**Controller for a magnetically levitated turbomolecular pump**

**Who needs it**
Operators of vacuum equipment with pumps of 2,000 to 4,500 l/s. One unit powers, lifts, drives and watches one pump. Volume: 1,500 a year.

**What it must do**
- Feed ten bearing magnets of 1.5 ohm, 2 A each, continuously.
- Drive a three-phase motor: 80 V, 8 A, up to 550 Hz.
- Brake the rotor, taking up 200 W.
- Keep the rotor lifted while it slows after a mains failure, with nothing that needs routine replacement within five years.
- Switch the pump's 600 VA heater and its water valve.
- Give start, stop, reset, four menu keys and a 20 x 2 character display. Keys work at 1 to 5 N, in under 1 mm.

**What it must fit**
- Half a 19-inch rack, 3U: front at most 210 x 132.5 mm, four screws on 141 x 123.5 mm. It lies on rails or stands on a bench.
- Depth at most 600 mm over everything fixed to the unit, plugs excluded.
- Mass at most 12.5 kg, for one fitter.
- Mains 200 to 240 V, 50/60 Hz, 16 A circuit. The angled mains plug must not work loose.
- Rear sockets: mains, pump (60 contacts), motor (8), temperature (26), remote (D-sub 37), two serial (D-sub 9).

**Surroundings and safety**
- Dusty room air, 0 to 40 °C; wiped with a damp cloth.
- IP20; no vent opening wider than 2.5 mm.
- Cooling air warms by at most 15 K during run-up.
- Earth bond at most 0.1 ohm.

**Service**
Moving parts that wear can be changed without taking out a circuit board.

**Maker**
An instrument firm with sheet-metal, machining, painting, board and wiring shops, and regional suppliers of castings, mouldings, profiles, printed films, cut soft goods and catalogue parts.

## Design

**What the pump asks of the supply**

I start with the power. The motor takes at most √3 x 80 V x 8 A = 1,109 VA. The magnets turn 10 x 2² x 1.5 = 60 W into heat, and with their amplifiers I allow 100 W. That is about 1.2 kW of DC. To make 80 V between phases the bus must reach 80 x √2 = 113 V, so I choose 120 V.

A mains transformer of this rating weighs around 10 kg, which leaves almost nothing of the 12.5 kg for the rest. A bought, enclosed switching supply of 120 V and 1,300 W weighs 2.2 kg and measures 41 x 250 x 100 mm, so it can stand on edge beside the boards. With the heater, the unit draws 2,100 VA, or 10.5 A at 200 V. A 15 A two-pole breaker and a 16 A inlet and filter suit that.

Mains failure is the harder case. A battery could hold the bearings, but at 40 °C I can't promise five years from it. The spinning rotor already stores the energy. A diode isolates the dead supply, the motor generates, and the bus stays up. The bearings get 48 V from a 300 W half-brick converter that accepts 43 to 160 V. It therefore works until the bus has fallen to 43/113 = 38 % of its full-speed value, even if the bridge doesn't step the voltage up.

**Fitting it behind half a rack front**

The case is 200 x 110 mm behind a front plate of 209.7 x 132.5 mm. The case's rear face is at 498.5 mm. A bulkhead at 360 mm divides it: the supply and most boards in front, the mains entry and the rear sockets behind.

I first try all boards flat. The front room has about 331 x 198 mm of floor, or 655 cm². The amplifier board, drive board, supply and heat sink take 468 cm². The control board needs 290 x 87 mm, or 252 cm², and only 187 cm² remain. So it stands upright, 15 mm inside the left wall. The amplifier and drive boards lie on 12 mm standoffs.

**Getting the heat out**

I estimate 200 W of loss during run-up and 60 W at speed. For 15 K, 200 W needs about 40 m³/h. A 60 mm fan moves about that much in free air and much less through slots. An 80 mm fan rated at 90 m³/h should pass about 45 m³/h here: 200 W / (0.0125 m³/s x 1,206 J/m³K) = 13 K.

The front is full of keys and display, so air enters through the left wall. Its two rows have 190 slots of 39 mm² each, 74 cm² in all. They end at the bulkhead: run on to the rear, the lower row alone would have 38 more slots that blow warm air out on the inlet side. The air washes the control board, passes the heat sink's nine fins and goes through the fan. Foam dams close the gaps between bulkhead and walls, and the looms lie in their open notches.

The brake resistor is rated 250 W. Upstream of the heat sink it would warm the air over the fins by up to 250/15 = 17 K. I put it behind the fan, and a steel duct turns its air up through the cover, away from the mains parts. The duct takes in about 20 cm² of the fan's ring. Slots over its right half alone would give 15 cm², so 78 slots over its whole width give 30 cm².

**A case that can be wired before it is closed**

At 1,500 a year, punched and folded steel needs no dedicated dies. All case sheets are DC01, 1.21 mm thick, with one bend radius of 1 mm, zinc-plated so that the joints can conduct. The gauge follows from the screws. Those in the floor must be flush, since the unit may lie on rails, and the undercut M3 head is 1.2 mm high. A thinner sheet would let it stand out or press on the flange below. Drawn collars give each M3 thread 2.3 mm, more than four turns. Slots are 2 mm wide at 3.5 mm pitch, so the 1.5 mm webs stay wider than the sheet is thick.

A tray with both walls folded up would be stiff, but the 60-way pump socket would have to be soldered inside it. I fold only the right wall with the floor. The left wall is separate, turns the rear corner and carries the pump and remote sockets, so their looms are made on the bench.

A flange folded along the whole top of the right wall would reach 8 mm over the supply. The supply could then leave only forwards, with the front and its panel board off. So the fold starts behind the supply, and ahead of it a steel angle strip, 296 mm long, lies inside the wall. Two screws hold it, and it takes one of the cover's screws.

The front plate is 2.28 mm aluminium, laser-cut and painted. Flush studs and standoffs leave its face flat for a 0.28 mm polyester film with embossed keys. Each key sits 0.45 mm above a tactile switch that travels 0.25 mm at 1.6 N, so the finger moves 0.70 mm.

The heat sink is an extruded profile, sawn to 160 mm, drilled and tapped. Its base takes the power devices on insulating pads, and the half brick directly. A toe along its foot holds the drive board, so board and devices are fixed to one piece before soldering.

For the mains plug I add a folded steel retainer that swings up behind it and snaps over two pips on the inlet.

The heater and valve relays plug into sockets on the mains board and are held by clips. Relay and socket together may be 30 mm high; between board and duct 40 mm are free. The four status outputs at the remote socket are solid-state relays, which have no moving parts.

The main bought parts are the supply, half brick, fan, filter, breaker, sockets, display, brake resistor, switches and fasteners.

**Order of building**

1. Press the hardware into the chassis; fit feet, insulating sheet and mains board.
2. Lower in the supply, screw the angle strip to the right wall above it, and wire its terminals while they are in the open.
3. Fit the amplifier board, then the heat sink with its soldered drive board, the half brick and the stay.
4. Add the control board on its brackets, the finished rear plate, the left wall and the serial plate.
5. Screw on the complete front, then lay and plug the looms.
6. Lower the bulkhead with fan, resistor and duct, plug it in and close the cover with eleven screws.

**Check against the brief**

- Magnets and motor: current and voltage met on rating, with ten amplifiers at 2 A and a 120 V bus against 113 V. Power isn't shown: 1,300 W is less than a tenth above about 1.2 kW, which leaves out the bridge's losses, fan and controls. Before release I must add these up and, if need be, choose a larger supply. Control of the rotor and the motor's 550 Hz are to be tested.
- Braking: 250 W against 200 W on rating; to be tested in the real air stream.
- Mains failure: no battery, but I expect to change the electrolytic capacitors at about five years, so that limit has no margin. Their life must first be worked out from load and heat, and longer-lived ones fitted if it falls short. Lift down to low speed is to be tested. Down to a standstill it is missed: the slow motor then feeds too little, and the pump's touchdown bearings must catch the rotor. Before release I have to ask the buyer below what speed the rotor may settle on them. If the lift ends above that speed, the bridge must step up the slow motor's voltage. What a measured run-down then still leaves needs a capacitor bank; it will cost room and mass, and must itself last five years at 40 °C.
- Heater and valve: relays on the mains board, 2.6 A at 230 V for the heater; to be tested.
- Keys and display: all seven keys and the 20 x 2 display are there. Travel met at 0.70 mm of 1 mm. The switch gives 1.6 N, but the film adds to it, so force is to be tested.
- Rack: met, 209.7 x 132.5 mm, with the given hole pattern. The height is the limit itself, so its tolerance, paint included, may only be minus. The feet unscrew.
- Depth: met, about 537 mm of 600 mm with the plug retainer at the worst point of its swing.
- Mass: met. I specify 11 kg; my tally of the pieces is about 8.4 kg, so there is room for heavier bought units.
- Mains: current met, 10.5 A at 200 V. The supply is a 230 V unit, so its full output at 200 V is to be tested. All listed sockets are there. The plug's hold is to be tested.
- IP20 and vents: met by size; slots are 2 mm wide, 2.5 mm allowed.
- Air: 13 K estimated in run-up, 14 K in the thinner air at 40 °C, to be tested over 0 to 40 °C. Braking puts more heat into the exhaust, behind the fan.
- Earth bond: to be tested on every unit.
- Wearing parts: met for the main fan. With the cover off, two floor screws and three plugs free its bulkhead. Met for the supply's own small fan, which is changed with the supply: once the bulkhead, the stay and the angle strip are out, four floor screws, two plugs, two earth nuts and the cable ties on the stay and the heat sink, which are cut, free the supply, and it lifts out upwards. The right wall's stiffness with the screwed strip is to be tested. The relays will meet it once their sockets are drawn: they pull out when the bulkhead is out. Met for the breaker, which four screws and four spade terminals free inwards with the cover off, and for the plug retainer on its two outside screws. Missed for the key switches and the slide switch, which are soldered to the panel board. Before release the buyer must say whether the panel board, with its key and slide switches, may be changed as one spare part; if not, a film keypad that is changed from the front must take over from these switches, its force and travel to be tested.
- Damp cloth and dust: to be tested. The film closes the keys, but lamps, slider and link socket have openings, and the vents have no filter. If dust or water gets in, the inlet slots need a filter, the lamps a clear film, and the slider and link socket a cover each. The cloth must not be wet.

One weak spot remains in the cooling. Beside another unit of this width, the inlet slots face a gap of only about 10 mm. This stays open: I measure the flow with a neighbour in place, and if the air warms by more than 15 K, a stronger fan or more inlet slots must follow. The model doesn't have the voltage step-up, the capacitor bank, the film keypad, the inlet filter, the lamps' clear film or the covers named in the check, nor yet the relays with their sockets and clips.

design.py (build123d, millimetres) builds the pieces and their assembly, and ends with product, the parts list, where each made piece names the folder of its shop programs. Part 1 of 2:

FILE: design.py
"""Half-rack control unit for a magnetically levitated turbomolecular pump."""
import math

from build123d import *


# Case, all of one gauge and one bend radius
T, BEND_R = 1.21, 1
BEND = T + BEND_R
FLANGE, LOW_FLANGE, SCREW_EDGE = 12, 9.4, 5.6
RELIEF_W, RELIEF_DEPTH, SCREW_RELIEF = 2, 0.8, 10
M3, M3_CLEAR, M4, M4_CLEAR, STANDOFF_D, CLINCH_M4_HOLE, CLINCH_M5_HOLE = 3, 3.4, 4, 4.5, 4.2, 5.4, 6.4
PITCH = {2.5: 0.45, M3: 0.5, M4: 0.7}
COLLAR_H, FLAT_HEAD_H, COUNTERSINKS = 1.1, 1.2, {M3: (5.5, 3.9), M4: (7, 5.3)}
FOOT_D, FOOT_H, FOOT_SEAT = 25, 12, 3.4
FEET_AT = [(x, y) for x in (-80, 80) for y in (33.5, 416)]
PLATE_W, PLATE_H, PLATE_T, FILM = 209.7, 132.5, 2.28, 0.28
SIDE, CASE_H, REAR = 100, 110, 498.5
BOTTOM, TOP, MIDDLE = FOOT_H, FOOT_H + CASE_H, FOOT_H + CASE_H / 2
FRONT, INNER, DECK, LID = FILM + PLATE_T, SIDE - T, BOTTOM + T, TOP - T
BACK = REAR - T  # the rear plate laps under its neighbours without joggles
SEAM = 0.3
RETURN_X, SERIAL_X, SERIAL_Z = -49, (-74, 2), 94.5
SERIAL_TAB, LAP_TAB = (13, 9), (10, 7)
CORNER_X, CORNER_Y = 65, 457
HATCH_AT, HATCH, HATCH_PLATE = (-21, 472), (40, 20), (64, 28)
STRIP_Y = (16, 312)  # the right wall's loose top flange, over the power supply

# Vents: the middle of a row's first slot, and the number of slots
SLOT_W, SLOT_PITCH, SLOT_L, REAR_SLOT_L = 2, 3.5, 20, 15
WALL_VENTS = [((16, 105), 95), ((16, 31.5), 95)]  # both rows end at the air dam
COVER_VENTS = [((28.5, 354), 39), ((51.5, 354), 39), ((74.5, 354), 29), ((5.5, 361), 13), ((-17.5, 361), 13), ((-40.5, 361), 13)]
CORNER_VENTS = [((81, 462.5), 8)]
REAR_VENTS = [((84.5, 70), 14), ((66.5, 70), 14), ((48.5, 70), 9), ((48.5, 115.5), 1), ((30.5, 70), 2), ((12.5, 70), 2),
              ((48.5, 41), 5), ((30.5, 41), 5), ((12.5, 41), 5)]

# Front, as x and z
RACK_HOLE, RACK_PITCH = 3.5, (141, 123.5)
DISPLAY_AT, DISPLAY_WINDOW, DISPLAY_VIEW = (35, 95), (87, 22), (81, 16)
PANE_T, PANE_LAP = 0.5, 3
LCD_BOARD, LCD_PITCH, LCD_BEZEL, LCD_DEPTH, LCD_HEADER = (116, 37), (108, 29), (94, 28), 9, (-30, 12)
KEY, WIDE_KEY, KEY_RISE, KEY_R = 16, 20, 0.45, 1  # the keys are embossed in the film
KEYS = {"START": (3, 31.5, WIDE_KEY), "STOP": (27, 31.5, WIDE_KEY), "DOWN": (49, 31.5, KEY), "ENTER": (69, 31.5, KEY),
        "RESET": (29, 51.5, KEY), "UP": (49, 51.5, KEY), "SELECT": (69, 51.5, KEY)}
KEYS_AT = [(x, z) for x, z, _ in KEYS.values()]
KEY_TRAVEL, KEY_BUTTON, KEY_HEIGHT, KEY_OPENING = 0.25, 3.5, 12, 9
LAMP, DOT = 5, 3
LAMPS = {"POWER": (-4, 68), "TEMP": (-4, 57), "NORMAL": (-4, 46), "FAILURE": (25, 68), "REMOTE": (45, 68)}
DOTS = {"ACCEL": (-3.5, 36.5), "BRAKE": (33.5, 36.5)}
SLIDER_AT, SLIDER_SLOT, SLIDER_LEVER, SLIDER_TRAVEL = (71.3, 70.4), (8.4, 4), 3.5, 4
LINK_AT, LINK_HOLE = (-71, 32), 13
PLATE_STUDS = [(-90, 24), (90, 24), (-90, 68), (90, 68), (-90, 110), (90, 95)]
FRAME_WINDOWS = [((-84, 84), (20, 76)), ((-24, 84), (76, 114)), ((84, 92), (76, 86)), ((84, 92), (104, 114))]

# Rear, as x and z
INLET_AT, INLET_BODY, INLET_INSERT, INLET_SCREWS, INLET_FLANGE, INLET_PITCH = (79, 45), (28, 19), (20, 15), 28, 2, 6.5
BAIL_REACH, BAIL_W, BAIL_HEEL, BAIL_SWING, BAIL_PLAY, WAVE_T = 28, 18, 3, 40, 0.2, 0.5
PIVOT_D, PIVOT_SHOULDER, PIVOT_THREAD, PIVOT_THREAD_L = 3.5, 2, 2.5, 3.5  # DIN 923 shoulder screws
DETENT_R, DETENT_D, DETENT_H = 7, 2, 0.7  # a pip with 45 degree flanks on each side of the inlet
BAIL_HALF = INLET_BODY[0] / 2 + BAIL_PLAY + T
BAIL_PIVOT = INLET_FLANGE + BAIL_HEEL * math.cos(math.radians(BAIL_SWING)) + BAIL_W / 2 * math.sin(math.radians(BAIL_SWING))
BREAKER_AT, BREAKER_SCREWS, BREAKER_DEPTH, BREAKER_TABS = (23.5, 97.8), (16.5, 32.3), 36, 22
HANDLE_AT, HANDLE_HOLE, HANDLE_SWING, HANDLE_T, HANDLE_BOSS = (31.5, 101), 15, 30, 4.5, 4.5
FILTER_AT, FILTER_SCREWS, FILTER_POST, FILTER_CAN, FILTER_DEPTH = (42.5, 45), (45, 35.5), 12, 25, 28
FILTER_TABS = [(x, 16) for x in (13.5, 4.5, -4.5, -13.5)]
CLAMP_AT, BOND_AT = (54.5, 107), (-4, 72)
MOTOR_AT, MOTOR_SCREWS, HEATER_AT, HEATER_SCREWS, ROUND_FLANGE = (-28.3, 75.8), 24.6, (-28.3, 36), 26, 1.6
MOTOR_CUT, MOTOR_BACK, HEATER_CUT = 24.6, 24, 23
REMOTE_AT, DSUB37_POSTS, DSUB9_POSTS, DSUB_PITCH, DSUB_ROWS, DSUB_AXIS = (-61.3, 52), 63.5, 25, 2.77, 2.84, 6.3
PUMP_AT, PUMP_BODY, PUMP_CUT, PUMP_SCREWS, PUMP_EAR = (-85.5, 73), (18, 88), (14, 70), 79, 2
PUMP_PINS = [(4.5 * column, 32.3 - 3.4 * row) for row in range(20) for column in (-1, 0, 1)]
TAB_L, CUP_DEPTH = 8, 8

# Inside
PCB, PCB_HOLE, POST, LCD_POST, SHELF_POST, WALL_POST = 1.6, 3.2, 12, 10, 6, 15
PANEL_BOARD, PANEL_HOLES = ((-83, 83), (19, 75.5)), [(-79, 46), (-57, 24), (-12, 24), (12, 52), (39, 41.5), (79, 41.5), (57, 70), (-46, 70)]
WALL_POSTS, BRACKETS_Y, BRACKET_Z, BRACKET_W = [(92.5, 59.5), (186, 59.5), (279.5, 59.5)], (66, 186, 306), 31, 16
CONTROL_BOARD, CONTROL_HOLES = ((41, 331), (26, 113)), WALL_POSTS + [(y, BRACKET_Z) for y in BRACKETS_Y]
AMP_BOARD, AMP_HOLES = ((-72, 52), (30, 162)), [(-67, 35), (47, 35), (-67, 157), (47, 157), (-67, 96), (12, 96)]
DRIVE_BOARD, DRIVE_HOLES = ((-72, 11.4), (166, 331)), [(-67, 171), (-30, 171), (-67, 326), (-30, 326), (-67, 265), (-32, 265)]
FUSE_AT, FUSE_PEG = (-29, 203), (2.7, [(0, 0)])
MAINS_BOARD, MAINS_HOLES = ((-4, 94), (366, 444)), [(1, 371), (89, 371), (1, 439), (89, 439)]
SERIAL_BOARD, SERIAL_HOLES, SHELF = ((-72, 0), (448, 496)), [(-66, 468), (-20, 468)], 37
SERIAL_AT = [(x, SERIAL_Z + SHELF_POST + PCB + DSUB_AXIS) for x in (-54.5, -15)]
SINK_X, SINK_Y, SINK_L, SINK_BASE, SINK_W, FIN, FIN_PITCH, FINS = 12, 166, 160, 8, 40, 2.4, 12.2, 9
SINK_H, SINK_FEET = (FINS - 1) * FIN_PITCH + FIN, (SINK_Y + 20, SINK_Y + SINK_L - 20)
SINK_TOE, SPACER, TOE_HOLES = 24, 5, [(-7, y) for y in (200, 240, 280)]
TOE_T = POST - T - SPACER
DEVICES_Y, DEVICE_Z, DEVICE_T, DEVICE_LEAD, PAD_T = [SINK_Y + 10 + 20 * k for k in range(8)], 45.5, 5, 2.7, 0.25
DEVICE_X = SINK_X - PAD_T - DEVICE_LEAD
BRICK_AT, BRICK, BRICK_SCREWS = (210, 83), (61, 57.9, 12.7), (50.8, 48.26)  # standard half brick
BRICK_BOARD = (-49, 49), (-29.5, 29.5)
PROBE_AT, PROBE_L, PROBE_D = (DEVICES_Y[-1], 57), 12, 3.4
CONVERTER_AT, CONVERTER, CONVERTER_SCREWS = (75.5, 170), (41, 250, 100), (24, 210)
STAY_X, STAY_Y, STAY_W, STAY_TIE = (-54, 70), CONVERTER_AT[1] + CONVERTER_SCREWS[1] / 2, 16, -44
STAY_SCREWS = [(SINK_X + SINK_BASE / 2, 0), (CONVERTER_AT[0] - CONVERTER_SCREWS[0] / 2, 0)]
TERMINAL_BLOCK, MAINS_TERMINALS, BUS_TERMINALS = 12, [(0, 47), (0, 37), (0, 27)], [(0, 88), (0, 78), (0, 68)]
RESISTOR_AT, RESISTOR, RESISTOR_SCREWS, RESISTOR_EAR, RESISTOR_TABS = (10, 90), (72, 40, 26), 84, 2, [(33, -15), (33, -4)]
RESISTOR_POSTS = [(RESISTOR_AT[0] + side * RESISTOR_SCREWS / 2, RESISTOR_AT[1]) for side in (-1, 1)]
BULKHEAD_Y, BULKHEAD_HALF, GROMMET_AT, GROMMET_HOLE = 360, 70, (-48, 102), 20
FAN_AT, FAN, FAN_T, FAN_FLANGE, FAN_PITCH, FAN_BORE, FAN_HUB = (10, 72), 80, 25, 4, 71.5, 76, 35
DUCT_X, DUCT_Z, DUCT_L, DUCT_TABS, DUCT_TAB_W = (-64, 86), 66, 45, (-36, 58), 16
DAM_Y, DAM_T, DAM_NOTCH = 346, 8, 12
LEFT_NOTCHES, RIGHT_NOTCHES = {"power": (102, 18), "sensors": (76, 16), "remote": (55, 8), "temperature": (36, 8)}, {"mains": (54, 9)}  # middle and height
PLUGS_Z, TIE_BAR, TIE_MOUNT, TIE_MOUNT_H = (36, 55, 76), 4, 12.5, 3.4
RIBBON_X, RIBBON_Z, AMP_RIBBON_Y, DRIVE_RIBBON_Y = -55, 80, 96, 192
EARTH_STUDS, RING_T, LOCK_WASHER_T = [(78, 452), (78, 340), (-16, 432), (-66, 432), (60, 340)], 0.8, 0.5

# Leads of the soldered units: their hole in the board and their places
TACT_PINS = 1.0, [(-3.25, 2.25), (3.25, 2.25), (-3.25, -2.25), (3.25, -2.25)]
LED_PINS = 0.9, [(-1.27, 0), (1.27, 0)]
SLIDER_PINS = 1.6, [(-4.7, 0), (0, 0), (4.7, 0)]
LINK_PINS = 0.9, [(1.3, -2.2), (-1.3, -2.2), (2.8, 0), (0.6, 0), (-2.8, 0), (2.2, 2.2), (0, 2.2), (-2.2, 2.2)]
TO247_PINS = 1.6, [(-5.45, 0), (0, 0), (5.45, 0)]
BRICK_PINS = 2.3, [(u, side * BRICK_SCREWS[1] / 2) for side in (-1, 1) for u in (-17.78, -7.62, 7.62, 17.78)]  # all of one size, no trim pin
DSUB9_PINS = 1.0, [(DSUB_PITCH * (k - 2), -10.5) for k in range(5)] + [(DSUB_PITCH * (k - 1.5), DSUB_ROWS - 10.5) for k in range(4)]

# Nets of the connectors, from pin 1 on
MAGNETS, AXES, PHASES = range(1, 11), range(1, 6), "UVW"
COMMANDS, SIGNALS = ("START", "STOP", "RESET", "INHIBIT"), ("POWER", "NORMAL", "BRAKING", "ALARM")
PANEL_NETS = "+5V GND SDA SCL LINK_TX LINK_RX".split()
LCD_NETS = "GND +5V CONTRAST RS RW E D4 D5 D6 D7 LIGHT GND".split()
SERIAL_NETS = "+3V3 GND TX1 RX1 TX2 RX2 DE2 GND".split()
RELAY_NETS, PROBE_NETS, HEATER_NETS = "+12V HEATER_COIL VALVE_COIL MAINS_OK GND".split(), ["BASE_TEMP", "GND"], ["HEATER", "VALVE", "N_FUSED"]
REMOTE_NETS = [*COMMANDS, "COMMON", "COMMON"] + [f"{signal}_{pole}" for signal in SIGNALS for pole in ("COM", "NO")]
SENSOR_NETS = [f"SENSOR{k}{end}" for k in AXES for end in "AB"] + "CARRIER GND SPEED GND MOTOR_TEMP GND PICKUP GND".split()
COIL_NETS = [f"COIL{k}{end}" for row, ends in enumerate(("AB", "BA")) for k in MAGNETS[row::2] for end in ends]
AMP_NETS = ["GND"] * 3 + [f"{kind}{k}" for k in (*MAGNETS[::2], *MAGNETS[::-2]) for kind in ("PWM", "I")] + ["GND"] * 3
DRIVE_NETS = "+12V +12V GND GND PWM_U I_U PWM_V I_V PWM_W I_W RUN BRAKE_ON BUS_VOLTS SINK_TEMP BRAKE_TEMP TACHO ENABLE CLEAR GND GND".split()
FAN_NETS = ["+24V", "GND", "TACHO"]

UP, DOWN, LEFT, RIGHT, FORE, AFT = (0, 0, 1), (0, 0, -1), (-1, 0, 0), (1, 0, 0), (0, -1, 0), (0, 1, 0)
CUT = Mode.SUBTRACT


def seat(x, y, z, way):
    """A place whose z points this way; on an upright face its y points up."""
    return Plane((x, y, z), RIGHT if way[2] else Vector(UP).cross(Vector(way)), way).location


def corners(at, pitch):
    return [(at[0] + i * pitch[0] / 2, at[1] + j * pitch[1] / 2) for i in (-1, 1) for j in (-1, 1)]


def pair(at, pitch):
    return [(at[0], at[1] - pitch / 2), (at[0], at[1] + pitch / 2)]


def abreast(pitch):
    return [(-pitch / 2, 0), (pitch / 2, 0)]


def on_rear(points, y=BACK):
    return [seat(x, y, z, AFT) for x, z in points]


def on_top(points):
    return [seat(x, y, TOP, UP) for x, y in points]


def under_floor(points, z=BOTTOM):
    return [seat(x, y, z, DOWN) for x, y in points]


# Where each flat piece lies: it is drawn on z = 0, and its flanges rise along z
FLOOR, COVER, WALL, STRIP = Pos(0, 0, BOTTOM), Pos(0, 0, LID), seat(-SIDE, 0, 0, RIGHT), seat(0, 0, LID, DOWN)
REAR_PLATE, SERIAL_PLATE, BULKHEAD = seat(0, BACK, 0, FORE), seat(0, REAR, 0, FORE), seat(0, BULKHEAD_Y, 0, FORE)
FRAME, PLATE, OVERLAY = seat(0, FRONT, 0, AFT), seat(0, FRONT, 0, FORE), seat(0, FILM, 0, FORE)
PANEL, CONTROL = seat(0, FILM + POST + PCB, 0, FORE), seat(WALL_POST - INNER, 0, 0, RIGHT)
ON_POSTS, ON_SHELF, SINK = Pos(0, 0, BOTTOM + POST), Pos(0, 0, SERIAL_Z + SHELF_POST), Pos(SINK_X, SINK_Y, DECK)
ON_BRICK, STAY, DUCT = seat(SINK_X - BRICK[2], *BRICK_AT, LEFT), Pos(0, STAY_Y, DECK + SINK_H), Pos(0, BULKHEAD_Y, DUCT_Z)

# Countersunk case screws, by the two pieces that they join
SIDE_ROW, REAR_ROW, FRONT_ROW, FAN_ROW = SIDE - SCREW_EDGE, BACK - SCREW_EDGE, FRONT + SCREW_EDGE, BULKHEAD_Y - SCREW_EDGE
COVER_SCREWS_Y, FRAME_SCREWS_Z = (143.5, 357.5), (32, 102)
COVER_WALL = on_top((-SIDE_ROW, y) for y in COVER_SCREWS_Y)
COVER_STRIP = on_top([(SIDE_ROW - T, COVER_SCREWS_Y[0])])
COVER_CHASSIS = on_top([(SIDE_ROW, COVER_SCREWS_Y[1])])
COVER_FRAME = on_top((x, FRONT_ROW) for x in (-74, 74))
COVER_BULKHEAD = on_top((x, FAN_ROW) for x in (-58, -12.5))
COVER_RETURN, COVER_SERIAL, COVER_REAR = (on_top([(x, REAR_ROW)]) for x in (-78, -48.5, 49))
CORNER_CHASSIS = on_top([(SIDE_ROW, 477)])
WALL_FLOOR = [seat(-SIDE, y, BOTTOM + SCREW_EDGE, LEFT) for y in (10, 267, 481.5)]
WALL_FRAME = [seat(-SIDE, FRONT_ROW, z, LEFT) for z in FRAME_SCREWS_Z]
WALL_BOARD = [seat(-SIDE, y, z, LEFT) for y, z in WALL_POSTS]
CHASSIS_FRAME = [seat(SIDE, FRONT_ROW, z, RIGHT) for z in FRAME_SCREWS_Z]
CHASSIS_REAR = [seat(SIDE, REAR_ROW, z, RIGHT) for z in (26, 106)]
CHASSIS_STRIP = [seat(SIDE, y, LID - SCREW_EDGE, RIGHT) for y in (30, 302)]  # clear of the power supply's ends
REAR_FLOOR, RETURN_FLOOR = on_rear([(-8.5, BOTTOM + SCREW_EDGE)]), on_rear([(-84, BOTTOM + SCREW_EDGE)], REAR)
RETURN_REAR = on_rear([(-54.5, 90.4)], REAR)
COVER_SCREWS = COVER_WALL + COVER_STRIP + COVER_CHASSIS + COVER_FRAME + COVER_BULKHEAD + COVER_RETURN + COVER_SERIAL + COVER_REAR
FLOOR_BULKHEAD = under_floor((x, FAN_ROW) for x in (-55, 40))
FLOOR_BRACKETS = under_floor((WALL_POST - INNER - 6.5, y) for y in BRACKETS_Y)
FLOOR_SINK = under_floor((SINK_X + SINK_BASE / 2, y) for y in SINK_FEET)
FLOOR_CONVERTER = under_floor(corners(CONVERTER_AT, CONVERTER_SCREWS))

# Pan-head screws
SERIAL_REAR = on_rear([(-4.5, 90.4)], REAR)
BULKHEAD_DUCT = [seat(x, BULKHEAD_Y - T, DUCT_Z + SCREW_EDGE, FORE) for x in DUCT_TABS]
ROUND_SCREWS = corners(MOTOR_AT, [MOTOR_SCREWS] * 2) + corners(HEATER_AT, [HEATER_SCREWS] * 2)
BRICK_HOLES, SINK_HOLES = corners((0, 0), BRICK_SCREWS), [(y, DEVICE_Z) for y in DEVICES_Y] + corners(BRICK_AT, BRICK_SCREWS) + [PROBE_AT]


def span(size):
    return size if isinstance(size, tuple) else (-size / 2, size / 2)


def block(x, y, z, mode=Mode.ADD):
    """A box; each size is a pair of limits, or a width about the origin."""
    limits = [span(size) for size in (x, y, z)]
    with Locations(tuple(sum(ends) / 2 for ends in limits)):
        Box(*(abs(b - a) for a, b in limits), mode=mode)


def rounds(d, z, points=((0, 0),), mode=Mode.ADD):
    """Cylinders along z, between two heights."""
    with Locations(*[(x, y, min(z)) for x, y in points]):
        Cylinder(d / 2, max(z) - min(z), align=(Align.CENTER, Align.CENTER, Align.MIN), mode=mode)


def holes(d, points):
    with Locations(*points):
        Hole(d / 2)


def window(size, points):
    with Locations(*points):
        block(*size, (-PLATE_T, PLATE_T), CUT)


def hexagon(flats, z):
    with BuildSketch(Plane.XY.offset(z[0])) as section:
        RegularPolygon(flats / 2, 6, major_radius=False)
    extrude(section.sketch, z[1] - z[0])


def local(place, seats):
    return [place.inverse() * one for one in seats]


def spots(place, seats):
    return [tuple(one.position)[:2] for one in local(place, seats)]


def slot_centres(rows, along):
    return [(u + k * SLOT_PITCH * along[0], v + k * SLOT_PITCH * along[1]) for (u, v), count in rows for k in range(count)]


def vents(rows, length, along=(0, 1), plane=Plane.XY):
    with BuildSketch(plane) as slots:
        with Locations(*slot_centres(rows, along)):
            SlotOverall(length, SLOT_W, rotation=90 * along[0])
    extrude(slots.sketch, T, mode=CUT)


def countersinks(seats, d=M3):
    head, hole = COUNTERSINKS[d]
    with Locations(*seats):
        CounterSinkHole(hole / 2, head / 2, T, 90)


def collars(seats, depth=T):
    """Drawn and tapped collars in the sheet whose face lies this deep under the screws' seats."""
    with Locations(*seats):
        rounds(M3 + T, (-depth - T - COLLAR_H, -depth - T))
        rounds(M3, (-depth - T - COLLAR_H, -depth), mode=CUT)


def flange(start, end, height, screws=(), up=UP):
    """A square fold along the outer corner from start to end, with the sheet on its left; it is relieved at its ends and at each screw."""
    along = Vector(end) - Vector(start)
    plane, length = Plane(start, along, up), along.length
    with Locations(plane):
        block((0, length), (-BEND, BEND), (0, T), CUT)
        for ends in (-RELIEF_W, 0), (length, length + RELIEF_W):
            block(ends, (-BEND, BEND + RELIEF_DEPTH), (0, T), CUT)
    with BuildSketch(Plane(start, plane.y_dir, plane.x_dir)) as section:
        with BuildLine():
            Polyline((0, BEND), (0, height), (T, height), (T, BEND))
            CenterArc((BEND, BEND), BEND_R, 180, 90)
            Line((BEND, T), (BEND, 0))
            CenterArc((BEND, BEND), BEND, 180, 90)
        make_face()
    extrude(section.sketch, length, plane.x_dir)
    for screw in screws:
        collars([screw])
        with Locations(plane.location * Pos(plane.to_local_coords(screw.position).X, 0)):
            block(SCREW_RELIEF, (0, BEND), (0, BEND), CUT)


# Sheet metal

def make_chassis():
    end, height = BACK - SEAM, LID - BOTTOM
    with BuildPart() as chassis:
        block((-INNER + BEND, SIDE), (FRONT, end), (0, T))
        holes(STANDOFF_D, AMP_HOLES + DRIVE_HOLES + MAINS_HOLES)
        holes(CLINCH_M5_HOLE, FEET_AT)
        holes(M4, EARTH_STUDS)
        countersinks(local(FLOOR, FLOOR_SINK + FLOOR_CONVERTER), M4)
        countersinks(local(FLOOR, FLOOR_BULKHEAD + FLOOR_BRACKETS))
        flange((SIDE, FRONT), (SIDE, end), height)
        flange((SIDE, STRIP_Y[1] + SEAM, height), (SIDE, end - RELIEF_W, height), FLANGE, local(FLOOR, COVER_CHASSIS + CORNER_CHASSIS), LEFT)
        flange((-INNER, REAR - 8), (-INNER, FRONT), LOW_FLANGE, local(FLOOR, WALL_FLOOR))
        flange((15, BACK - T), (-13.5, BACK - T), LOW_FLANGE, local(FLOOR, REAR_FLOOR))
        flange((-75, BACK), (-93, BACK), LOW_FLANGE, local(FLOOR, RETURN_FLOOR))
        countersinks(local(FLOOR, CHASSIS_FRAME + CHASSIS_REAR + CHASSIS_STRIP))
    return chassis.part


def make_left_wall():
    reach, step = SIDE + RETURN_X, SIDE + SERIAL_X[0] - SEAM
    with BuildPart() as wall:
        block((FRONT, REAR), (BOTTOM, LID - BEND), (0, T))
        flange((REAR, BOTTOM), (REAR, LID - BEND), reach)
        flange((REAR - 8, LID), (FRONT, LID), FLANGE, local(WALL, COVER_WALL))
        flange((REAR, LID, step), (REAR, LID, FLANGE + 1), FLANGE, up=LEFT)
        collars(local(WALL, COVER_RETURN))
        block((BACK, REAR), (SERIAL_Z - SEAM, LID), (step, reach), CUT)
        with Locations(*local(WALL, on_rear([PUMP_AT], REAR))):
            block(*PUMP_CUT, (-T, 0), CUT)
        collars(local(WALL, on_rear(pair(PUMP_AT, PUMP_SCREWS), REAR)), 0)
        with Locations(local(WALL, on_rear([REMOTE_AT]))[0] * Rot(Z=90)):
            dsub_cut_out(DSUB37_POSTS)
        countersinks(local(WALL, WALL_FLOOR + WALL_FRAME + WALL_BOARD + RETURN_FLOOR + RETURN_REAR))
        vents(WALL_VENTS, SLOT_L, (1, 0))
    return wall.part


def dsub_cut_out(posts):
    block(posts - 6, 11, (0, T), CUT)
    rounds(PCB_HOLE, (0, T), abreast(posts), CUT)


def make_cover():
    with BuildPart() as cover:
        block(2 * SIDE, (FRONT, REAR), (0, T))
        block((CORNER_X, SIDE), (CORNER_Y, REAR), (0, T), CUT)
        window(HATCH, [HATCH_AT])
        countersinks(local(COVER, COVER_SCREWS))
        vents(COVER_VENTS, SLOT_L)
    return cover.part


def make_blanking_plate():  # spot-welded under the cover's opening, twice at each end
    with BuildPart() as plate:
        block(*HATCH_PLATE, (0, T))
    return plate.part


def make_rear_plate():
    left, step, ledge, tab = RETURN_X + SEAM, SERIAL_X[1] + SEAM, SERIAL_Z - SEAM, CORNER_X + SEAM
    with BuildPart() as plate:
        block((left, INNER - BEND), (DECK + SEAM, ledge), (0, T))
        block((step, INNER - BEND), (ledge, TOP - BEND), (0, T))
        block((left - LAP_TAB[0], left), (ledge - LAP_TAB[1], ledge), (0, T))
        flange((INNER, DECK + 4), (INNER, LID - 6), FLANGE, local(REAR_PLATE, CHASSIS_REAR))
        flange((tab - RELIEF_W, LID), (step, LID), LOW_FLANGE, local(REAR_PLATE, COVER_REAR))
        flange((INNER - BEND, TOP), (tab, TOP), BACK - CORNER_Y - SEAM)
        with Locations(REAR_PLATE.inverse() * COVER):
            block((INNER - BEND, SIDE), (CORNER_Y + SEAM, BACK - BEND - RELIEF_W), (0, T))
        countersinks(local(REAR_PLATE, CORNER_CHASSIS + REAR_FLOOR))
        collars(local(REAR_PLATE, SERIAL_REAR + RETURN_REAR))
        collars(local(REAR_PLATE, on_rear(ROUND_SCREWS + pair(INLET_AT, INLET_SCREWS) + [CLAMP_AT])), 0)
        holes(CLINCH_M4_HOLE, [BOND_AT])
        holes(M3_CLEAR, corners(BREAKER_AT, BREAKER_SCREWS) + corners(FILTER_AT, FILTER_SCREWS))
        holes(MOTOR_CUT, [MOTOR_AT])
        holes(HEATER_CUT, [HEATER_AT])
        holes(HANDLE_HOLE, [HANDLE_AT])
        window([size + 0.6 for size in INLET_INSERT], [INLET_AT])
        vents(REAR_VENTS, REAR_SLOT_L)
        vents(CORNER_VENTS, SLOT_L - 1, plane=Plane(REAR_PLATE.inverse() * COVER))
    return plate.part


def make_serial_plate():
    left, right = SERIAL_X
    with BuildPart() as plate:
        block(SERIAL_X, (SERIAL_Z, LID), (0, T))
        block((right - SERIAL_TAB[0], right), (SERIAL_Z - SERIAL_TAB[1], SERIAL_Z), (0, T))
        flange((right, LID), (left, LID), FLANGE, local(SERIAL_PLATE, COVER_SERIAL))
        flange((left, SERIAL_Z), (right - SERIAL_TAB[0] - RELIEF_W, SERIAL_Z), SHELF)  # shelf for the serial board
        with Locations(SERIAL_PLATE.inverse() * Pos(0, 0, SERIAL_Z)):
            rounds(STANDOFF_D, (0, T), SERIAL_HOLES, CUT)
        holes(M3_CLEAR, spots(SERIAL_PLATE, SERIAL_REAR))
        with Locations(*SERIAL_AT):
            dsub_cut_out(DSUB9_POSTS)
    return plate.part


def make_front_frame():
    low, high, top = BOTTOM + LOW_FLANGE + 3, LID - 6, SIDE - FLANGE - 3
    with BuildPart() as frame:
        block(2 * (INNER - BEND), (DECK + SEAM, LID - BEND), (0, T))
        flange((INNER, low), (INNER, high), FLANGE, local(FRAME, WALL_FRAME))
        flange((-INNER, high), (-INNER, low), FLANGE, local(FRAME, CHASSIS_FRAME))
        flange((top, LID), (-top, LID), FLANGE, local(FRAME, COVER_FRAME))
        with Locations(FRAME.inverse() * PLATE):
            for x, z in FRAME_WINDOWS:
                block(x, z, (-T, 0), CUT)
            rounds(M3_CLEAR, (-T, 0), PLATE_STUDS, CUT)
    return frame.part


def make_fan_bulkhead():  # no loom is threaded through it, so it lifts out between the walls' flanges with fan, resistor and duct
    half, end, low, high = BULKHEAD_HALF, BULKHEAD_HALF - 4, DECK + 8, LID - 8
    with BuildPart() as bulkhead:
        block(2 * (half - BEND), (DECK + BEND, LID - BEND), (0, T))
        flange((-end, DECK), (end, DECK), FLANGE, local(BULKHEAD, FLOOR_BULKHEAD))
        flange((end, LID), (-end, LID), FLANGE, local(BULKHEAD, COVER_BULKHEAD))
        flange((half, low), (half, high), BULKHEAD_Y - DAM_Y)
        flange((-half, high), (-half, low), BULKHEAD_Y - DAM_Y)
        holes(FAN_BORE, [FAN_AT])
        holes(CLINCH_M4_HOLE, corners(FAN_AT, [FAN_PITCH] * 2))
        holes(STANDOFF_D, RESISTOR_POSTS)
        holes(M3_CLEAR, spots(BULKHEAD, BULKHEAD_DUCT))
        holes(GROMMET_HOLE, [GROMMET_AT])
    return bulkhead.part


def make_brake_duct():  # turns the resistor's air up through the cover's slots, away from the mains parts
    (left, right), height = DUCT_X, LID - SEAM - DUCT_Z
    with BuildPart() as duct:
        block((left + BEND, right - BEND), (0, DUCT_L - BEND), (0, T))
        flange((right, 0), (right, DUCT_L - BEND - RELIEF_DEPTH), height)
        flange((left, DUCT_L - BEND - RELIEF_DEPTH), (left, 0), height)
        flange((right - BEND - RELIEF_DEPTH, DUCT_L), (left + BEND + RELIEF_DEPTH, DUCT_L), height)
        for x, screw in zip(DUCT_TABS, local(DUCT, BULKHEAD_DUCT)):
            flange((x - DUCT_TAB_W / 2, 0), (x + DUCT_TAB_W / 2, 0), FLANGE, [screw])
    return duct.part


def make_stay():  # ties the tops of heat sink and power supply together, and carries the magnets' loom
    with BuildPart() as stay:
        block(STAY_X, STAY_W, (0, T))
        holes(M4_CLEAR, STAY_SCREWS)
        with Locations((STAY_TIE, 0)):
            holes(M4_CLEAR, abreast(TIE_BAR + M4_CLEAR))
    return stay.part


def make_top_strip():  # unscrewed, it lets the power supply out upwards
    near, far = STRIP_Y
    with BuildPart() as strip:
        block((INNER - FLANGE, INNER), (-far, -near), (0, T))
        flange((INNER, -far), (INNER, -near), LOW_FLANGE, local(STRIP, CHASSIS_STRIP + COVER_STRIP))
    return strip.part


def make_board_bracket():
    with BuildPart() as bracket:
        block((-FLANGE, 0), BRACKET_W, (0, T))
        flange((0, -BRACKET_W / 2), (0, BRACKET_W / 2), BRACKET_Z - DECK + 4)
        collars([seat(-6.5, 0, 0, DOWN), seat(0, 0, BRACKET_Z - DECK, RIGHT)], 0)
    return bracket.part


def make_plug_retainer():
    with BuildPart() as retainer:
        block(2 * BAIL_HALF, BAIL_W, (0, T))
        block(12, (-BAIL_W / 2 - 4, 0), (0, T))  # finger tab
        block(10, (BAIL_W / 2 - 1.5, BAIL_W / 2), (0, T), CUT)  # the angled plug's cord leaves upward, to the cord clamp
        flange((BAIL_HALF, -BAIL_W / 2), (BAIL_HALF, BAIL_W / 2), BAIL_REACH + BAIL_HEEL)
        flange((-BAIL_HALF, BAIL_W / 2), (-BAIL_HALF, -BAIL_W / 2), BAIL_REACH + BAIL_HEEL)
        with Locations(*abreast(2 * BAIL_HALF - T)):  # shut, these horns stop on the inlet's flange
            block(T, (0.5, 4), (BAIL_REACH, BAIL_REACH + BAIL_PIVOT - INLET_FLANGE))
        with Locations(seat(0, 0, BAIL_REACH, RIGHT)):
            rounds(PIVOT_D + 0.25, (-BAIL_HALF, BAIL_HALF), mode=CUT)
            rounds(DETENT_D, (-BAIL_HALF, BAIL_HALF), [(DETENT_R, 0)], CUT)
    return retainer.part


def front_openings():
    holes(RACK_HOLE, corners((0, MIDDLE), RACK_PITCH))
    holes(LINK_HOLE, [LINK_AT])
    window(SLIDER_SLOT, [SLIDER_AT])


def make_front_plate():
    with BuildPart() as plate:
        block(PLATE_W, (MIDDLE - PLATE_H / 2, MIDDLE + PLATE_H / 2), (0, PLATE_T))
        fillet(plate.edges().filter_by(Axis.Z), 0.5)
        front_openings()
        window([size + 1 for size in LCD_BEZEL], [DISPLAY_AT])
        window([LAMP + 0.6] * 2, LAMPS.values())
        holes(DOT + 0.6, DOTS.values())
        holes(KEY_OPENING, KEYS_AT)
        holes(M3, PLATE_STUDS)
        holes(STANDOFF_D, PANEL_HOLES + corners(DISPLAY_AT, LCD_PITCH))
    return plate.part


# Films and pads

def pillows(z, mode):
    for x, y, width in KEYS.values():
        with BuildSketch(Plane((x, y, z))) as key:
            RectangleRounded(width, KEY, KEY_R + KEY_RISE)
        extrude(key.sketch, KEY_RISE, taper=45, mode=mode)


def make_overlay():
    with BuildPart() as overlay:
        block(PLATE_W - 1, (MIDDLE - PLATE_H / 2 + 0.5, MIDDLE + PLATE_H / 2 - 0.5), (0, FILM))
        fillet(overlay.edges().filter_by(Axis.Z), 0.5)
        pillows(FILM, Mode.ADD)
        pillows(0, CUT)
        front_openings()
        with BuildSketch(Plane(DISPLAY_AT)):
            RectangleRounded(*DISPLAY_WINDOW, 1)
        extrude(amount=FILM, mode=CUT)
        window([LAMP - 0.4] * 2, LAMPS.values())
        holes(DOT, DOTS.values())
    return overlay.part


def make_display_window():
    with BuildPart() as film:
        with BuildSketch():
            RectangleRounded(*(size + 2 * PANE_LAP for size in DISPLAY_WINDOW), 1)
        extrude(amount=-PANE_T)
    return film.part


def air_dam(notches):  # closes the gap between bulkhead and wall; the finished looms are laid into its notches
    with BuildPart() as dam:
        block((BULKHEAD_HALF, INNER), (DECK, LID - T - SEAM), (0, DAM_T))
        for z in (DECK, DECK + LOW_FLANGE), (LID - 4, LID):
            block((INNER - 2.5, INNER), z, (0, DAM_T), CUT)
        for z, height in notches.values():
            with Locations((BULKHEAD_HALF, z)):
                block((0, DAM_NOTCH), height, (0, DAM_T), CUT)
    return dam.part


def make_left_air_dam():
    return air_dam(LEFT_NOTCHES)


def make_right_air_dam():
    return air_dam(RIGHT_NOTCHES)


def make_insulating_sheet():
    with BuildPart() as sheet:
        block(*[(a - 2, b + 2) for a, b in MAINS_BOARD], (0, PANE_T))
        fillet(sheet.edges().filter_by(Axis.Z), 2)
        holes(STANDOFF_D + 0.8, MAINS_HOLES)
        holes(10, FEET_AT[-1:])
    return sheet.part


def make_heat_sink():  # the drive board is screwed to its toe before the power devices are soldered
    with BuildPart() as sink:
        with BuildSketch(Plane.XZ) as section:
            Rectangle(SINK_BASE, SINK_H, align=Align.MIN)
            Rectangle(SINK_TOE, TOE_T, align=(Align.MAX, Align.MIN))
            with Locations(*[(0, k * FIN_PITCH) for k in range(FINS)]):
                Rectangle(SINK_W, FIN, align=Align.MIN)
            fillet(section.vertices(), 1)
        extrude(amount=-SINK_L, dir=FORE)
        with Locations(*[seat(0, y - SINK_Y, z - DECK, LEFT) for y, z in SINK_HOLES]):
            Hole(M3 / 2, SINK_BASE)
        with Locations(*[(x - SINK_X, y - SINK_Y, TOE_T) for x, y in TOE_HOLES]):
            Hole(M3 / 2, TOE_T)
        with Locations(*[seat(SINK_BASE / 2, y - SINK_Y, 0, DOWN) for y in SINK_FEET], (SINK_BASE / 2, STAY_Y - SINK_Y, SINK_H)):
            Hole(M4 / 2, 11)
            Hole(3.3 / 2, 14)
    return sink.part


# Circuit boards

def circuit_board(outline, screw_holes, leads=()):
    with BuildPart() as board:
        block(*outline, (0, PCB))
        holes(PCB_HOLE, screw_holes)
        for (d, pins), places in leads:
            with Locations(*places):
                rounds(d, (0, PCB), pins, CUT)
    return board.part


def make_panel_board():
    return circuit_board(PANEL_BOARD, PANEL_HOLES, [(TACT_PINS, KEYS_AT), (LED_PINS, [*LAMPS.values(), *DOTS.values()]),
                                                    (SLIDER_PINS, [SLIDER_AT]), (LINK_PINS, [LINK_AT])])


def make_control_board():
    return circuit_board(CONTROL_BOARD, CONTROL_HOLES)


def make_amplifier_board():
    return circuit_board(AMP_BOARD, AMP_HOLES)


def make_drive_board():
    return circuit_board(DRIVE_BOARD, DRIVE_HOLES + TOE_HOLES, [(TO247_PINS, [Location((DEVICE_X, y), -90) for y in DEVICES_Y]), (FUSE_PEG, [FUSE_AT])])


def make_converter_board():
    return circuit_board(BRICK_BOARD, BRICK_HOLES, [(BRICK_PINS, [(0, 0)])])


def make_mains_board():
    return circuit_board(MAINS_BOARD, MAINS_HOLES)


def make_serial_board():
    return circuit_board(SERIAL_BOARD, SERIAL_HOLES, [(DSUB9_PINS, [(x, BACK) for x, _ in SERIAL_AT])])


# Bought units at the front

def leads(pins, top=0):
    rounds(pins[0] - 0.2, (-PCB - 1, top), pins[1])


def make_lcd_board():
    with BuildPart() as board:
        block(*LCD_BOARD, (-PCB, 0))
        holes(M3_CLEAR, corners((0, 0), LCD_PITCH))
        with Locations(LCD_HEADER):
            block(26, 4.5, (-PCB - 6, -PCB))
    return board.part


def make_lcd_bezel():
    with BuildPart() as bezel:
        block(*LCD_BEZEL, (0, LCD_DEPTH))
        block(*DISPLAY_VIEW, (0, LCD_DEPTH), CUT)
    return bezel.part


def make_lcd_glass():
    with BuildPart() as glass:
        block(*DISPLAY_VIEW, (0, LCD_DEPTH - 0.8))
    return glass.part


def make_key_switch():
    with BuildPart() as body:
        block(6, 6, (0, 3.5))
        rounds(KEY_BUTTON + 0.2, (2.5 - KEY_TRAVEL, 3.5), mode=CUT)
        leads(TACT_PINS, 1.3)
    return body.part


def make_key_button():
    with BuildPart() as button:
        rounds(KEY_BUTTON, (2.5, KEY_HEIGHT))
    return button.part


def make_slide_switch():
    with BuildPart() as body:
        block(12.7, 6.9, (0, 8))
        block(SLIDER_LEVER + SLIDER_TRAVEL, 3.2, (7, 8), CUT)
        leads(SLIDER_PINS)
    return body.part


def make_slide_lever():
    with BuildPart() as lever:
        block(SLIDER_LEVER, 3, (7.05, POST))
    return lever.part


def make_square_lamp():
    with BuildPart() as lamp:
        block(LAMP, LAMP, (5, POST - 0.1))
        rounds(4, (0, 5))  # spacer
        leads(LED_PINS)
    return lamp.part


def make_round_lamp():
    with BuildPart() as lamp:
        rounds(DOT, (7, POST - 0.1))
        rounds(3.6, (0, 7))  # spacer
        leads(LED_PINS)
    return lamp.part


def make_link_socket():  # mini-DIN 8
    with BuildPart() as socket:
        block(14, 14, (0, 9))
        rounds(LINK_HOLE - 0.8, (9, POST - 0.5))
        rounds(10.6, (3, POST), mode=CUT)
        rounds(8, (3, POST - 0.5))
        rounds(1, (4, POST), LINK_PINS[1], CUT)
        leads(LINK_PINS)
    return socket.part


def make_link_shield():
    with BuildPart() as shield:
        rounds(10.6, (3, POST - 0.5))
        rounds(9.6, (3, POST), mode=CUT)
    return shield.part


# Bought units at the rear

def spade_tabs(points, z):
    with Locations(*points):
        block(0.8, 6.3, (z, z + math.copysign(TAB_L, z)))


def make_mains_inlet():
    w, h = INLET_BODY
    with BuildPart() as inlet:
        with BuildSketch() as plate:
            Polygon((0, -18.5), (17, -11), (17, 11), (0, 18.5), (-17, 11), (-17, -11))
            fillet(plate.vertices(), 4)
        extrude(amount=INLET_FLANGE)
        holes(M3_CLEAR, pair((0, 0), INLET_SCREWS))
        block(w, h, (0, 13))
        block(*INLET_INSERT, (0, 13), CUT)
        with Locations(seat(0, 0, BAIL_PIVOT, RIGHT)):
            rounds(PIVOT_THREAD, span(w), mode=CUT)
        with Locations(*[seat(way[0] * w / 2, DETENT_R, BAIL_PIVOT, way) for way in (LEFT, RIGHT)]):
            Cone(DETENT_D / 2 + BAIL_PLAY, DETENT_D / 2 + BAIL_PLAY - DETENT_H, DETENT_H, align=(Align.CENTER, Align.CENTER, Align.MIN))
        with Locations(*[(x, h / 2) for x in span(INLET_PITCH)]):
            block(2.5, (0, 0.8), (INLET_FLANGE, 13), CUT)  # keyways
    return inlet.part


def make_inlet_insert():
    w, h = INLET_INSERT
    with BuildPart() as insert:
        block(w, h, (-CUP_DEPTH, 13))
        block(w - 1.2, h - 1.2, (1, 13), CUT)
        contacts = [(k * INLET_PITCH, 0) for k in (-1, 0, 1)]
        rounds(2, (1, 11), contacts)
        spade_tabs(contacts, -CUP_DEPTH)
    return insert.part


def make_breaker():
    swing = math.radians(HANDLE_SWING)
    with BuildPart() as body:
        block(33, 39, (-BREAKER_DEPTH, 0))
        rounds(M3, (-7, 0), corners((0, 0), BREAKER_SCREWS), CUT)
        spade_tabs(corners((0, 0), (BREAKER_SCREWS[0], BREAKER_TABS)), -BREAKER_DEPTH)
        with Locations((BREAKER_AT[0] - HANDLE_AT[0], HANDLE_AT[1] - BREAKER_AT[1])):
            rounds(HANDLE_HOLE - 0.5, (0, HANDLE_BOSS))
            block(7.4, HANDLE_T / math.cos(swing) + 2 * HANDLE_BOSS * math.tan(swing), (-5.2, HANDLE_BOSS), CUT)
    return body.part


def make_breaker_handle():
    with BuildPart() as handle:
        block(7, HANDLE_T, (0, 16))
        fillet(handle.edges().group_by(Axis.Z)[-1], 1.5)
        Cylinder(5, 7, rotation=(0, 90, 0))
    return handle.part


def make_mains_filter():
    with BuildPart() as can:
        block(FILTER_SCREWS[0] + 7, FILTER_SCREWS[1] + 7, (-1, 0))
        holes(M3_CLEAR, corners((0, 0), FILTER_SCREWS))
        block(FILTER_SCREWS[0] - 9, FILTER_SCREWS[1] + 7, (-FILTER_CAN, 0))
    return can.part


def make_filter_terminals():
    with BuildPart() as strip:
        with Locations(*FILTER_TABS):
            block(9, 9, (-FILTER_DEPTH, -FILTER_CAN))
        spade_tabs(FILTER_TABS, -FILTER_DEPTH)
    return strip.part


def make_cord_clamp():
    with BuildPart() as clamp:
        with BuildSketch(Plane.XZ):
            Polygon((-15, 0), (14, 0), (14, 11), (8, 11), (4, 8.5), (4, 7), (8.5, 9.5), (12.5, 9.5), (12.5, 2), (-13.5, 2),
                    (-13.5, 7), (-11.5, 7), (-13.5, 10), (-15, 10), align=None)
        extrude(amount=5.5, both=True)
        Hole(M3_CLEAR / 2)
    return clamp.part


def round_shell(screws, barrel, back=0):
    with BuildPart() as shell:
        with BuildSketch():
            RectangleRounded(screws + 6.6, screws + 6.6, 2.5)
        extrude(amount=ROUND_FLANGE)
        holes(PCB_HOLE, corners((0, 0), [screws] * 2))
        rounds(barrel, (0, 12))
        if back:
            rounds(back, (2 - CUP_DEPTH, 0))
        with PolarLocations(barrel / 2, 3, 90):
            with Locations(seat(0, 0, 9, RIGHT)):
                rounds(2, (-1, 1.2))
        Hole(11.2)
        with Locations(*[Rot(Z=angle) for angle in (0, 90, 145, 215, 270)]):
            block(2.5, (0, 12), (3, 12), CUT)  # keyways
    return shell.part


def make_motor_socket():  # MIL-DTL-26482 flanged bayonet receptacle, shell 16
    return round_shell(MOTOR_SCREWS, 25.4, MOTOR_BACK)


def make_heater_socket():  # JIS C 5432 flanged receptacle, size 21
    return round_shell(HEATER_SCREWS, 26)


def rings(*circles):
    return [(r * math.sin(math.tau * k / n), r * math.cos(math.tau * k / n)) for r, n in circles for k in range(n)]


MOTOR_PINS, HEATER_PINS = rings((6.5, 7), (0, 1)), rings((8.4, 15), (5, 8), (1.9, 3))


def round_insert(pins, d):
    with BuildPart() as insert:
        rounds(22.4, (-CUP_DEPTH, 3))
        rounds(20, (3, 11))
        rounds(d, (4, 11), pins, CUT)
    return insert.part


def make_motor_insert():
    return round_insert(MOTOR_PINS, 2.2)


def make_heater_insert():
    return round_insert(HEATER_PINS, 1.4)


def dsub_pins(count):
    upper = (count + 1) // 2
    return [(DSUB_PITCH * ((n - 1) / 2 - k), y) for n, y in ((upper, DSUB_ROWS / 2), (upper - 1, -DSUB_ROWS / 2)) for k in range(n)]


def dsub_nose(posts, inset, mode=Mode.ADD):
    with BuildSketch() as outline:
        Trapezoid({DSUB9_POSTS: 16.3, DSUB37_POSTS: 54.8}[posts] - 2 * inset, 7.9 - 2 * inset, 80, rotation=180)
        fillet(outline.vertices(), 2.5 - inset)
    extrude(outline.sketch, 6, mode=mode)


def dsub_shell(posts):  # IEC 60807-3 socket
    with BuildPart() as shell:
        block(posts + 5.8, 12.5, (-0.8, 0))
        rounds(5, (-4, 0), abreast(posts))
        holes(M3, abreast(posts))
        dsub_nose(posts, 0)
        dsub_nose(posts, 0.5, CUT)
    return shell.part


def make_remote_socket():
    return dsub_shell(DSUB37_POSTS)


def make_serial_socket():
    return dsub_shell(DSUB9_POSTS)


def make_remote_insert():
    with BuildPart() as insert:
        dsub_nose(DSUB37_POSTS, 0.5)
        rounds(1.1, (1, 6), dsub_pins(37), CUT)
    return insert.part


def make_serial_insert():
    with BuildPart() as insert:
        dsub_nose(DSUB9_POSTS, 0.5)
        rounds(1.1, (1, 6), dsub_pins(9), CUT)
    return insert.part


def make_remote_cups():
    with BuildPart() as cups:
        block(DSUB37_POSTS - 9, 8, (-CUP_DEPTH, -0.8))
    return cups.part

def make_serial_foot():
    with BuildPart() as foot:
        block(DSUB9_POSTS - 7, (-DSUB_AXIS, 4), (-12.5, -0.8))
        with Locations(Plane((0, -DSUB_AXIS, 0), LEFT, AFT)):
            leads(DSUB9_PINS)
    return foot.part


def make_pump_socket():
    with BuildPart() as socket:
        block(*PUMP_BODY, (0, 12))
        fillet(socket.edges().filter_by(Axis.Z), 1.5)
        with Locations(*pair((0, 0), PUMP_BODY[1])):
            block(7, PUMP_BODY[1] - PUMP_SCREWS + 7, (PUMP_EAR, 12), CUT)
        holes(PCB_HOLE, pair((0, 0), PUMP_SCREWS))
        block(PUMP_CUT[0] - 0.6, PUMP_CUT[1] - 0.6, (-CUP_DEPTH, 0))
        with Locations(*[Location(pin, 35) for pin in PUMP_PINS]):
            block(2.8, 1, (4, 12), CUT)
    return socket.part


def make_pump_latch_plate():
    with BuildPart() as plate:
        block(1, 80.5, (0, 14))
        fillet(plate.edges().filter_by(Axis.X).group_by(Axis.Z)[-1], 2)
        block(1, (-2.5, 13.5), (5, 14), CUT)
    return plate.part


# Bought units inside

def make_converter():
    w, length, h = CONVERTER
    with BuildPart() as converter:
        block(w, length, (0, h))
        for z in (0, 10), (h - 10, h):
            rounds(M4, z, corners((0, 0), CONVERTER_SCREWS), CUT)
        with Locations(*[seat(0, -length / 2, z, FORE) for z in (28, 72)]):
            rounds(37, (-3, 0), mode=CUT)  # air inlets
    return converter.part


def make_converter_terminals():
    with BuildPart() as terminals:
        block(16, (MAINS_TERMINALS[-1][1], BUS_TERMINALS[0][1]), (0, 2))
        for screws in MAINS_TERMINALS, BUS_TERMINALS:
            block(16, (screws[-1][1] - 6, screws[0][1] + 6), (0, TERMINAL_BLOCK))
    return terminals.part


def make_brake_resistor():
    w, h, depth = RESISTOR
    with BuildPart() as resistor:
        block(RESISTOR_SCREWS + 8, 10, (0, RESISTOR_EAR))
        holes(M3_CLEAR, abreast(RESISTOR_SCREWS))
        block(w, h, (0, depth))
        with GridLocations(3, h / 2 + 1, 20, 2):
            block(2.4, h / 2 - 4, (0, depth), CUT)
        spade_tabs(RESISTOR_TABS, depth)
    return resistor.part


def make_power_device():  # TO-247
    with BuildPart() as device:
        block(15.8, (-14.8, 6.1), (0, DEVICE_T))
        Hole(3.6 / 2)
        for (x, _), width in zip(TO247_PINS[1], (2, 3, 2)):
            with Locations((x, -14.8, DEVICE_LEAD)):
                block(width, (-4.3, 0), 0.6)  # the leads' shoulders
        with Locations(Plane((0, BOTTOM + POST + PCB - DEVICE_Z, DEVICE_LEAD), RIGHT, AFT)):
            leads(TO247_PINS, 1.5)
    return device.part


def make_thermal_pad():
    with BuildPart() as pad:
        block(19, (-19, 6.4), (-PAD_T, 0))
        Hole(PCB_HOLE / 2)
    return pad.part


def make_bearing_converter():  # its isolated baseplate lies on the heat sink, on thermal grease
    w, h, depth = BRICK
    with BuildPart() as brick:
        block(w, h, (-depth, 0))
        holes(PCB_HOLE, BRICK_HOLES)
        with Locations(Rot(X=180)):
            leads(BRICK_PINS)
    return brick.part


def make_thermistor():
    with BuildPart() as probe:
        rounds(7, (0, RING_T))
        block(PROBE_D, (0, PROBE_L), (0, RING_T))
        block(PROBE_D, (5, PROBE_L), (0, PROBE_D))
        Hole(PCB_HOLE / 2)
    return probe.part


def make_tie_mount():
    with BuildPart() as mount:
        block(TIE_MOUNT, TIE_MOUNT, (0, 1))
        block(6, TIE_BAR, (0, TIE_MOUNT_H))
        block(3, TIE_BAR, (1, TIE_MOUNT_H - 1), CUT)
    return mount.part


def make_fan_frame():
    with BuildPart() as frame:
        with BuildSketch(Plane.XY, Plane.XY.offset(FAN_T - FAN_FLANGE)):
            RectangleRounded(FAN, FAN, 3.5)
        extrude(amount=FAN_FLANGE)
        rounds(FAN - 0.4, (0, FAN_T))
        rounds(7.5, (0, FAN_T), corners((0, 0), [FAN_PITCH] * 2))
        rounds(FAN_BORE, (0, FAN_T), mode=CUT)
        rounds(FAN_HUB, (0, 3))
        block(FAN - 2, 4, (0, 3))
        block(4, FAN - 2, (0, 3))
        holes(4.3, corners((0, 0), [FAN_PITCH] * 2))
    return frame.part


def make_fan_rotor():
    with BuildPart() as rotor:
        with Locations((0, 0, 14)):
            with PolarLocations(26, 7):
                Box(26, 22, 1.2, rotation=(50, 0, 0))
        rounds(FAN_BORE - 2, (0, FAN_T), mode=Mode.INTERSECT)
        rounds(FAN_HUB, (3.4, FAN_T - 0.5))
    return rotor.part


def make_grommet():
    with BuildPart() as grommet:
        rounds(GROMMET_HOLE, (0, T))
        for z in (-2, 0), (T, T + 2):
            rounds(GROMMET_HOLE + 4, z)
        Hole(15 / 2)
    return grommet.part


# Standard parts

def make_foot():
    with BuildPart() as foot:
        Cone(FOOT_D / 2, FOOT_D / 2 - 2, FOOT_H, align=(Align.CENTER, Align.CENTER, Align.MIN))
        fillet(foot.edges().sort_by(Axis.Z)[-1], 1.2)
        Hole(5.3 / 2)
        rounds(11, (FOOT_SEAT, FOOT_H), mode=CUT)
    return foot.part


def cross_recess(d, top):
    for size in (d, d / 5), (d / 5, d):
        block(*size, (top - 0.35 * d, top), CUT)


def make_flat_screw(d, length):
    head = COUNTERSINKS[d][0]
    with BuildPart() as screw:
        Cone(head / 2 - FLAT_HEAD_H, head / 2, FLAT_HEAD_H, align=(Align.CENTER, Align.CENTER, Align.MAX))
        rounds(d, (-length, 0))
        cross_recess(d, 0)
    return screw.part


def make_pan_screw(d, length):
    head, height = {3: (5.6, 2.4), 4: (8, 3.1), 5: (9.5, 3.7)}[d]
    with BuildPart() as screw:
        rounds(head, (0, height))
        fillet(screw.edges().sort_by(Axis.Z)[-1], height / 2)
        rounds(d, (-length, 0))
        cross_recess(d, height)
    return screw.part


def make_hex_post(length, d=M3, flats=5.5):
    with BuildPart() as post:
        hexagon(flats, (0, length))
        Hole(d / 2)
    return post.part
